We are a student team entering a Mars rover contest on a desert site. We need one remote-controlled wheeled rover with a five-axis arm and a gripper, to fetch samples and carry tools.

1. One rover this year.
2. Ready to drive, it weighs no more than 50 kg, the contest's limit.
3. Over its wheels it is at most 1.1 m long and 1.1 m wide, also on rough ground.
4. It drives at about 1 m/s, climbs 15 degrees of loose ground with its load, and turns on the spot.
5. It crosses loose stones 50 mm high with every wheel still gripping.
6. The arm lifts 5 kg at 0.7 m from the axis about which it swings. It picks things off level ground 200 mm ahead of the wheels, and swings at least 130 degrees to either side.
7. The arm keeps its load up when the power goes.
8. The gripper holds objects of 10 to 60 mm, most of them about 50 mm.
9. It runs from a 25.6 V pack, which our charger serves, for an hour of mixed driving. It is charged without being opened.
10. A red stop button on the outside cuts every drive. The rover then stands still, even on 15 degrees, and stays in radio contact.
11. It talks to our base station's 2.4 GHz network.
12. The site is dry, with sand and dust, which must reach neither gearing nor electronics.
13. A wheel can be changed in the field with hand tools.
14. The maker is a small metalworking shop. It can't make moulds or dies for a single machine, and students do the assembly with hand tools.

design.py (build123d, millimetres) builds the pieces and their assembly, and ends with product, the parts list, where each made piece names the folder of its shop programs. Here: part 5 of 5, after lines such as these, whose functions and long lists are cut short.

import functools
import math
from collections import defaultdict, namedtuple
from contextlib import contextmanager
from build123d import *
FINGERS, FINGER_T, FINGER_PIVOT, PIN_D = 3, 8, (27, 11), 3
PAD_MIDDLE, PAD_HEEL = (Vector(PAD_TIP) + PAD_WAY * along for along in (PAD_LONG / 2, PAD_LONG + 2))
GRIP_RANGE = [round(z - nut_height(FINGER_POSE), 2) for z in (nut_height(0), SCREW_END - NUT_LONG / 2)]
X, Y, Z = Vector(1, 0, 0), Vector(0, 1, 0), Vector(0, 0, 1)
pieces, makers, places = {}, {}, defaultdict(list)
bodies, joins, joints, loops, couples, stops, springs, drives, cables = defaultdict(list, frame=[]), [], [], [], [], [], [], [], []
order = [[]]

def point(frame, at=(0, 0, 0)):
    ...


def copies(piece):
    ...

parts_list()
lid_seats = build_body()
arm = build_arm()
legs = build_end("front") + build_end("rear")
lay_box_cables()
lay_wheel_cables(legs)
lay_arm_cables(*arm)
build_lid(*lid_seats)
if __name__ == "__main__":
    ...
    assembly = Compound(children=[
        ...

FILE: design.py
        *[place * part for place, part in copies("Damper rod")],  # Damper rod
        *[place * part for place, part in copies("Encoder ring")],  # Encoder ring
        *[place * part for place, part in copies("Encoder reader")],  # Encoder reader
        *[place * part for place, part in copies("Circlip")],  # Circlip
        *[place * part for place, part in copies("Magnet")],  # Magnet
        *[place * part for place, part in copies("Gland")],  # Gland
        *[place * part for place, part in copies("Gland nut")],  # Gland nut
        *[place * part for place, part in copies("Grommet")],  # Grommet
        *[place * part for place, part in copies("Plug grommet")],  # Plug grommet
        *[place * part for place, part in copies("Cable bush")],  # Cable bush
        *[place * part for place, part in copies("Upright bush")],  # Upright bush
        *[place * part for place, part in copies("Loom bush")],  # Loom bush
        *[place * part for place, part in copies("Loom tie")],  # Loom tie
        *[place * part for place, part in copies("Wheel socket")],  # Wheel socket
        *[place * part for place, part in copies("Charge socket")],  # Charge socket
        *[place * part for place, part in copies("Socket nut")],  # Socket nut
        *[place * part for place, part in copies("Wheel plug")],  # Wheel plug
        *[place * part for place, part in copies("Main switch")],  # Main switch
        *[place * part for place, part in copies("Switch nut")],  # Switch nut
        *[place * part for place, part in copies("Inline plug")],  # Inline plug
        *[place * part for place, part in copies("Tray spacer")],  # Tray spacer
        *[place * part for place, part in copies("Standoff")],  # Standoff
        *[place * part for place, part in copies("Hub washer")],  # Hub washer
        *[place * part for place, part in copies("Battery")],  # Battery
        *[place * part for place, part in copies("Contactor")],  # Contactor
        *[place * part for place, part in copies("Main fuse")],  # Main fuse
        *[place * part for place, part in copies("Fuse block")],  # Fuse block
        *[place * part for place, part in copies("Braking resistor")],  # Braking resistor
        *[place * part for place, part in copies("Converter")],  # Converter
        *[place * part for place, part in copies("Computer")],  # Computer
        *[place * part for place, part in copies("Stop base")],  # Stop base
        *[place * part for place, part in copies("Stop lid")],  # Stop lid
        *[place * part for place, part in copies("Stop button")],  # Stop button
        *[place * part for place, part in copies("Radio")],  # Radio
        *[place * part for place, part in copies("Antenna plug")],  # Antenna plug
        *[place * part for place, part in copies("Antenna rod")],  # Antenna rod
        *[place * part for place, part in copies("Antenna cap")],  # Antenna cap
        *[place * part for place, part in copies("Button screw M3x6")],  # Button screw M3x6
        *[place * part for place, part in copies("Button screw M4x8")],  # Button screw M4x8
        *[place * part for place, part in copies("Button screw M4x6")],  # Button screw M4x6
        *[place * part for place, part in copies("Button screw M4x14")],  # Button screw M4x14
        *[place * part for place, part in copies("Button screw M4x10")],  # Button screw M4x10
        *[place * part for place, part in copies("Nut M4")],  # Nut M4
        *[place * part for place, part in copies("Button screw M4x12")],  # Button screw M4x12
        *[place * part for place, part in copies("Set screw M6x8")],  # Set screw M6x8
        *[place * part for place, part in copies("Countersunk screw M5x16")],  # Countersunk screw M5x16
        *[place * part for place, part in copies("Bolt M6x20")],  # Bolt M6x20
        *[place * part for place, part in copies("Nut M6")],  # Nut M6
        *[place * part for place, part in copies("Bearing 6903 inner ring")],  # Bearing 6903 inner ring
        *[place * part for place, part in copies("Bearing 6903 outer ring")],  # Bearing 6903 outer ring
        *[place * part for place, part in copies("Cap screw M4x16")],  # Cap screw M4x16
        *[place * part for place, part in copies("Cap screw M3x25")],  # Cap screw M3x25
        *[place * part for place, part in copies("Button screw M3x8")],  # Button screw M3x8
        *[place * part for place, part in copies("Dowel pin 5x12")],  # Dowel pin 5x12
        *[place * part for place, part in copies("Key 6x6x22")],  # Key 6x6x22
        *[place * part for place, part in copies("Bearing 6904 inner ring")],  # Bearing 6904 inner ring
        *[place * part for place, part in copies("Bearing 6904 outer ring")],  # Bearing 6904 outer ring
        *[place * part for place, part in copies("Key 6x6x16")],  # Key 6x6x16
        *[place * part for place, part in copies("Cap screw M5x12")],  # Cap screw M5x12
        *[place * part for place, part in copies("Bearing 6907 inner ring")],  # Bearing 6907 inner ring
        *[place * part for place, part in copies("Bearing 6907 outer ring")],  # Bearing 6907 outer ring
        *[place * part for place, part in copies("Cap screw M5x16")],  # Cap screw M5x16
        *[place * part for place, part in copies("Dowel pin 5x16")],  # Dowel pin 5x16
        *[place * part for place, part in copies("Button screw M4x25")],  # Button screw M4x25
        *[place * part for place, part in copies("Button screw M4x20")],  # Button screw M4x20
        *[place * part for place, part in copies("Bearing 6804 inner ring")],  # Bearing 6804 inner ring
        *[place * part for place, part in copies("Bearing 6804 outer ring")],  # Bearing 6804 outer ring
        *[place * part for place, part in copies("Bearing 688 inner ring")],  # Bearing 688 inner ring
        *[place * part for place, part in copies("Bearing 688 outer ring")],  # Bearing 688 outer ring
        *[place * part for place, part in copies("Button screw M3x25")],  # Button screw M3x25
        *[place * part for place, part in copies("Set screw M3x5")],  # Set screw M3x5
        *[place * part for place, part in copies("Cap screw M4x12")],  # Cap screw M4x12
        *[place * part for place, part in copies("Countersunk screw M4x12")],  # Countersunk screw M4x12
        *[place * part for place, part in copies("Dowel pin 3x16")],  # Dowel pin 3x16
        *[place * part for place, part in copies("Dowel pin 3x14")],  # Dowel pin 3x14
        *[place * part for place, part in copies("Countersunk screw M3x10")],  # Countersunk screw M3x10
        *[place * part for place, part in copies("Button screw M4x16")],  # Button screw M4x16
        *[place * part for place, part in copies("Countersunk screw M4x14")],  # Countersunk screw M4x14
        *[place * part for place, part in copies("Shoulder screw 8x80")],  # Shoulder screw 8x80
        *[place * part for place, part in copies("Locknut M6")],  # Locknut M6
        *[place * part for place, part in copies("Cap screw M4x14")],  # Cap screw M4x14
        *[place * part for place, part in copies("Dowel pin 5x70")],  # Dowel pin 5x70
        *[place * part for place, part in copies("Shoulder screw 8x100")],  # Shoulder screw 8x100
        *[place * part for place, part in copies("Shoulder screw 6x100")],  # Shoulder screw 6x100
        *[place * part for place, part in copies("Locknut M5")],  # Locknut M5
        *[place * part for place, part in copies("Shoulder screw 6x120")],  # Shoulder screw 6x120
        *[place * part for place, part in copies("Bearing 6813 inner ring")],  # Bearing 6813 inner ring
        *[place * part for place, part in copies("Bearing 6813 outer ring")],  # Bearing 6813 outer ring
        *[place * part for place, part in copies("Bearing 6805 inner ring")],  # Bearing 6805 inner ring
        *[place * part for place, part in copies("Bearing 6805 outer ring")],  # Bearing 6805 outer ring
        *[place * part for place, part in copies("Countersunk screw M4x10")],  # Countersunk screw M4x10
        *[place * part for place, part in copies("Cap screw M4x10")],  # Cap screw M4x10
    ])

    product = {
        "name": "Student Mars rover with arm",
        "yearly": 1,
        "pieces": pieces,
        "bodies": bodies,
        "joins": joins,
        "joints": joints,
        "loops": loops,
        "couples": couples,
        "stops": stops,
        "springs": springs,
        "drives": drives,
        "tools": [{"on": "Palm-1", "at": point(arm[-1], Z * (FINGER_PIVOT[1] + PAD_MIDDLE.Y)), "payload_kg": 5}],
        "rolls": {"along": [-1, 0, 0], "wheels": [[f"{leg[0]} wheel", leg[-1]] for leg in legs]},
        # Supply
        #   25.6 V, 55 A with every drive at its limit: battery (80 A protection board) -> XT90 plug -> 70 A main fuse -> 100 A contactor -> the bus: a branch of the fuse block for each board's XT60 plug;
        #     minus returns to the block's bus
        #   25.6 V, 3 A: main fuse -> supply board's 3 A fuse -> main switch -> converter, and -> stop button (normally closed) -> stop loop.  The loop charges the bus through 10 ohms, and 0.3 s after the bus
        #     has passed 19 V it is switched on to RUN: the contactor's coil and the boards' relays.  Switch, stop, coil, converter and charge socket each have one cable of two cores, drawn as one
        #   Charging in place: charge socket -> supply board's 10 A fuse -> main fuse
        #   5 V, 5 A: converter -> computer.  24 V, 1 A: converter -> computer's Ethernet socket -> grey cable -> radio.  5 V, 1 A: each board's own regulator -> its controller and encoders
        #   CAN: computer -> boards 5, 3, 1, 4, 2 (green), ended by the computer and by the jumper of board 2.  Its fourth core is RUN (red, from the supply board into board 2)
        # Downhill: what the battery won't take, the supply board (15 A branch) chops into the braking resistor (orange) from 29.9 V, up to 400 W, and the rover stays under control.
        #   Above 31.6 V or under 19 V it drops RUN
        # Brakes: when RUN drops, the bridges are shut off, and then a relay lays each motor across 1.2 ohms: 12 A at full speed.  A second later another relay shorts the resistors.
        #   On 15 degrees the wheels then creep at about 6 cm/s; the shorted gearmotors also back up the worms' self-locking
        # Drives: one cable a motor, with two power cores and the cores of its encoders, from an 8-pole plug of its board (13 A a pole); the controller reads each motor's shunt and holds its limit
        #   boards 1 and 2 (25 A fuses): front and rear wheels, limit 10 A each; through sockets in the tub, and grey-black leads through beams, the front upper links and uprights
        #   board 3 (10 A): base and shoulder, 3.3 A each (black); board 4 (7.5 A): elbow (brown) and wrist (red), 3.3 and 2.3 A; board 5 (2 A): roll (red) and grip (orange), 0.6 and 0.45 A;
        #     all in the loom through the grommet
        #   the absolute encoders of base, shoulder, elbow, wrist and roll join their motor's socket by a green lead; the grip is homed against its stop washer at a third of its current
        "cables": cables,
        "order": order[0],
        "show": [
            {"move": {"roll": 300}, "seconds": 1.2},
            {"move": {"base": -30, "shoulder": -100, "elbow": 15, "wrist": -5, "wrist roll": 80, "grip": GRIP_RANGE[1]}, "seconds": 1.6},
            {"move": {"grip": GRIP_RANGE[0] + 2}, "seconds": 0.7},
            {"move": {"base": 60, "shoulder": -40, "elbow": 40, "wrist": -20, "wrist roll": -100}, "seconds": 1.3},
            {"move": {"roll": 0, "base": 0, "shoulder": 0, "elbow": 0, "wrist": 0, "wrist roll": 0, "grip": 0}, "seconds": 1.4},
        ],
        "spec": {"grams": 40000, "volts": 25.6},
    }
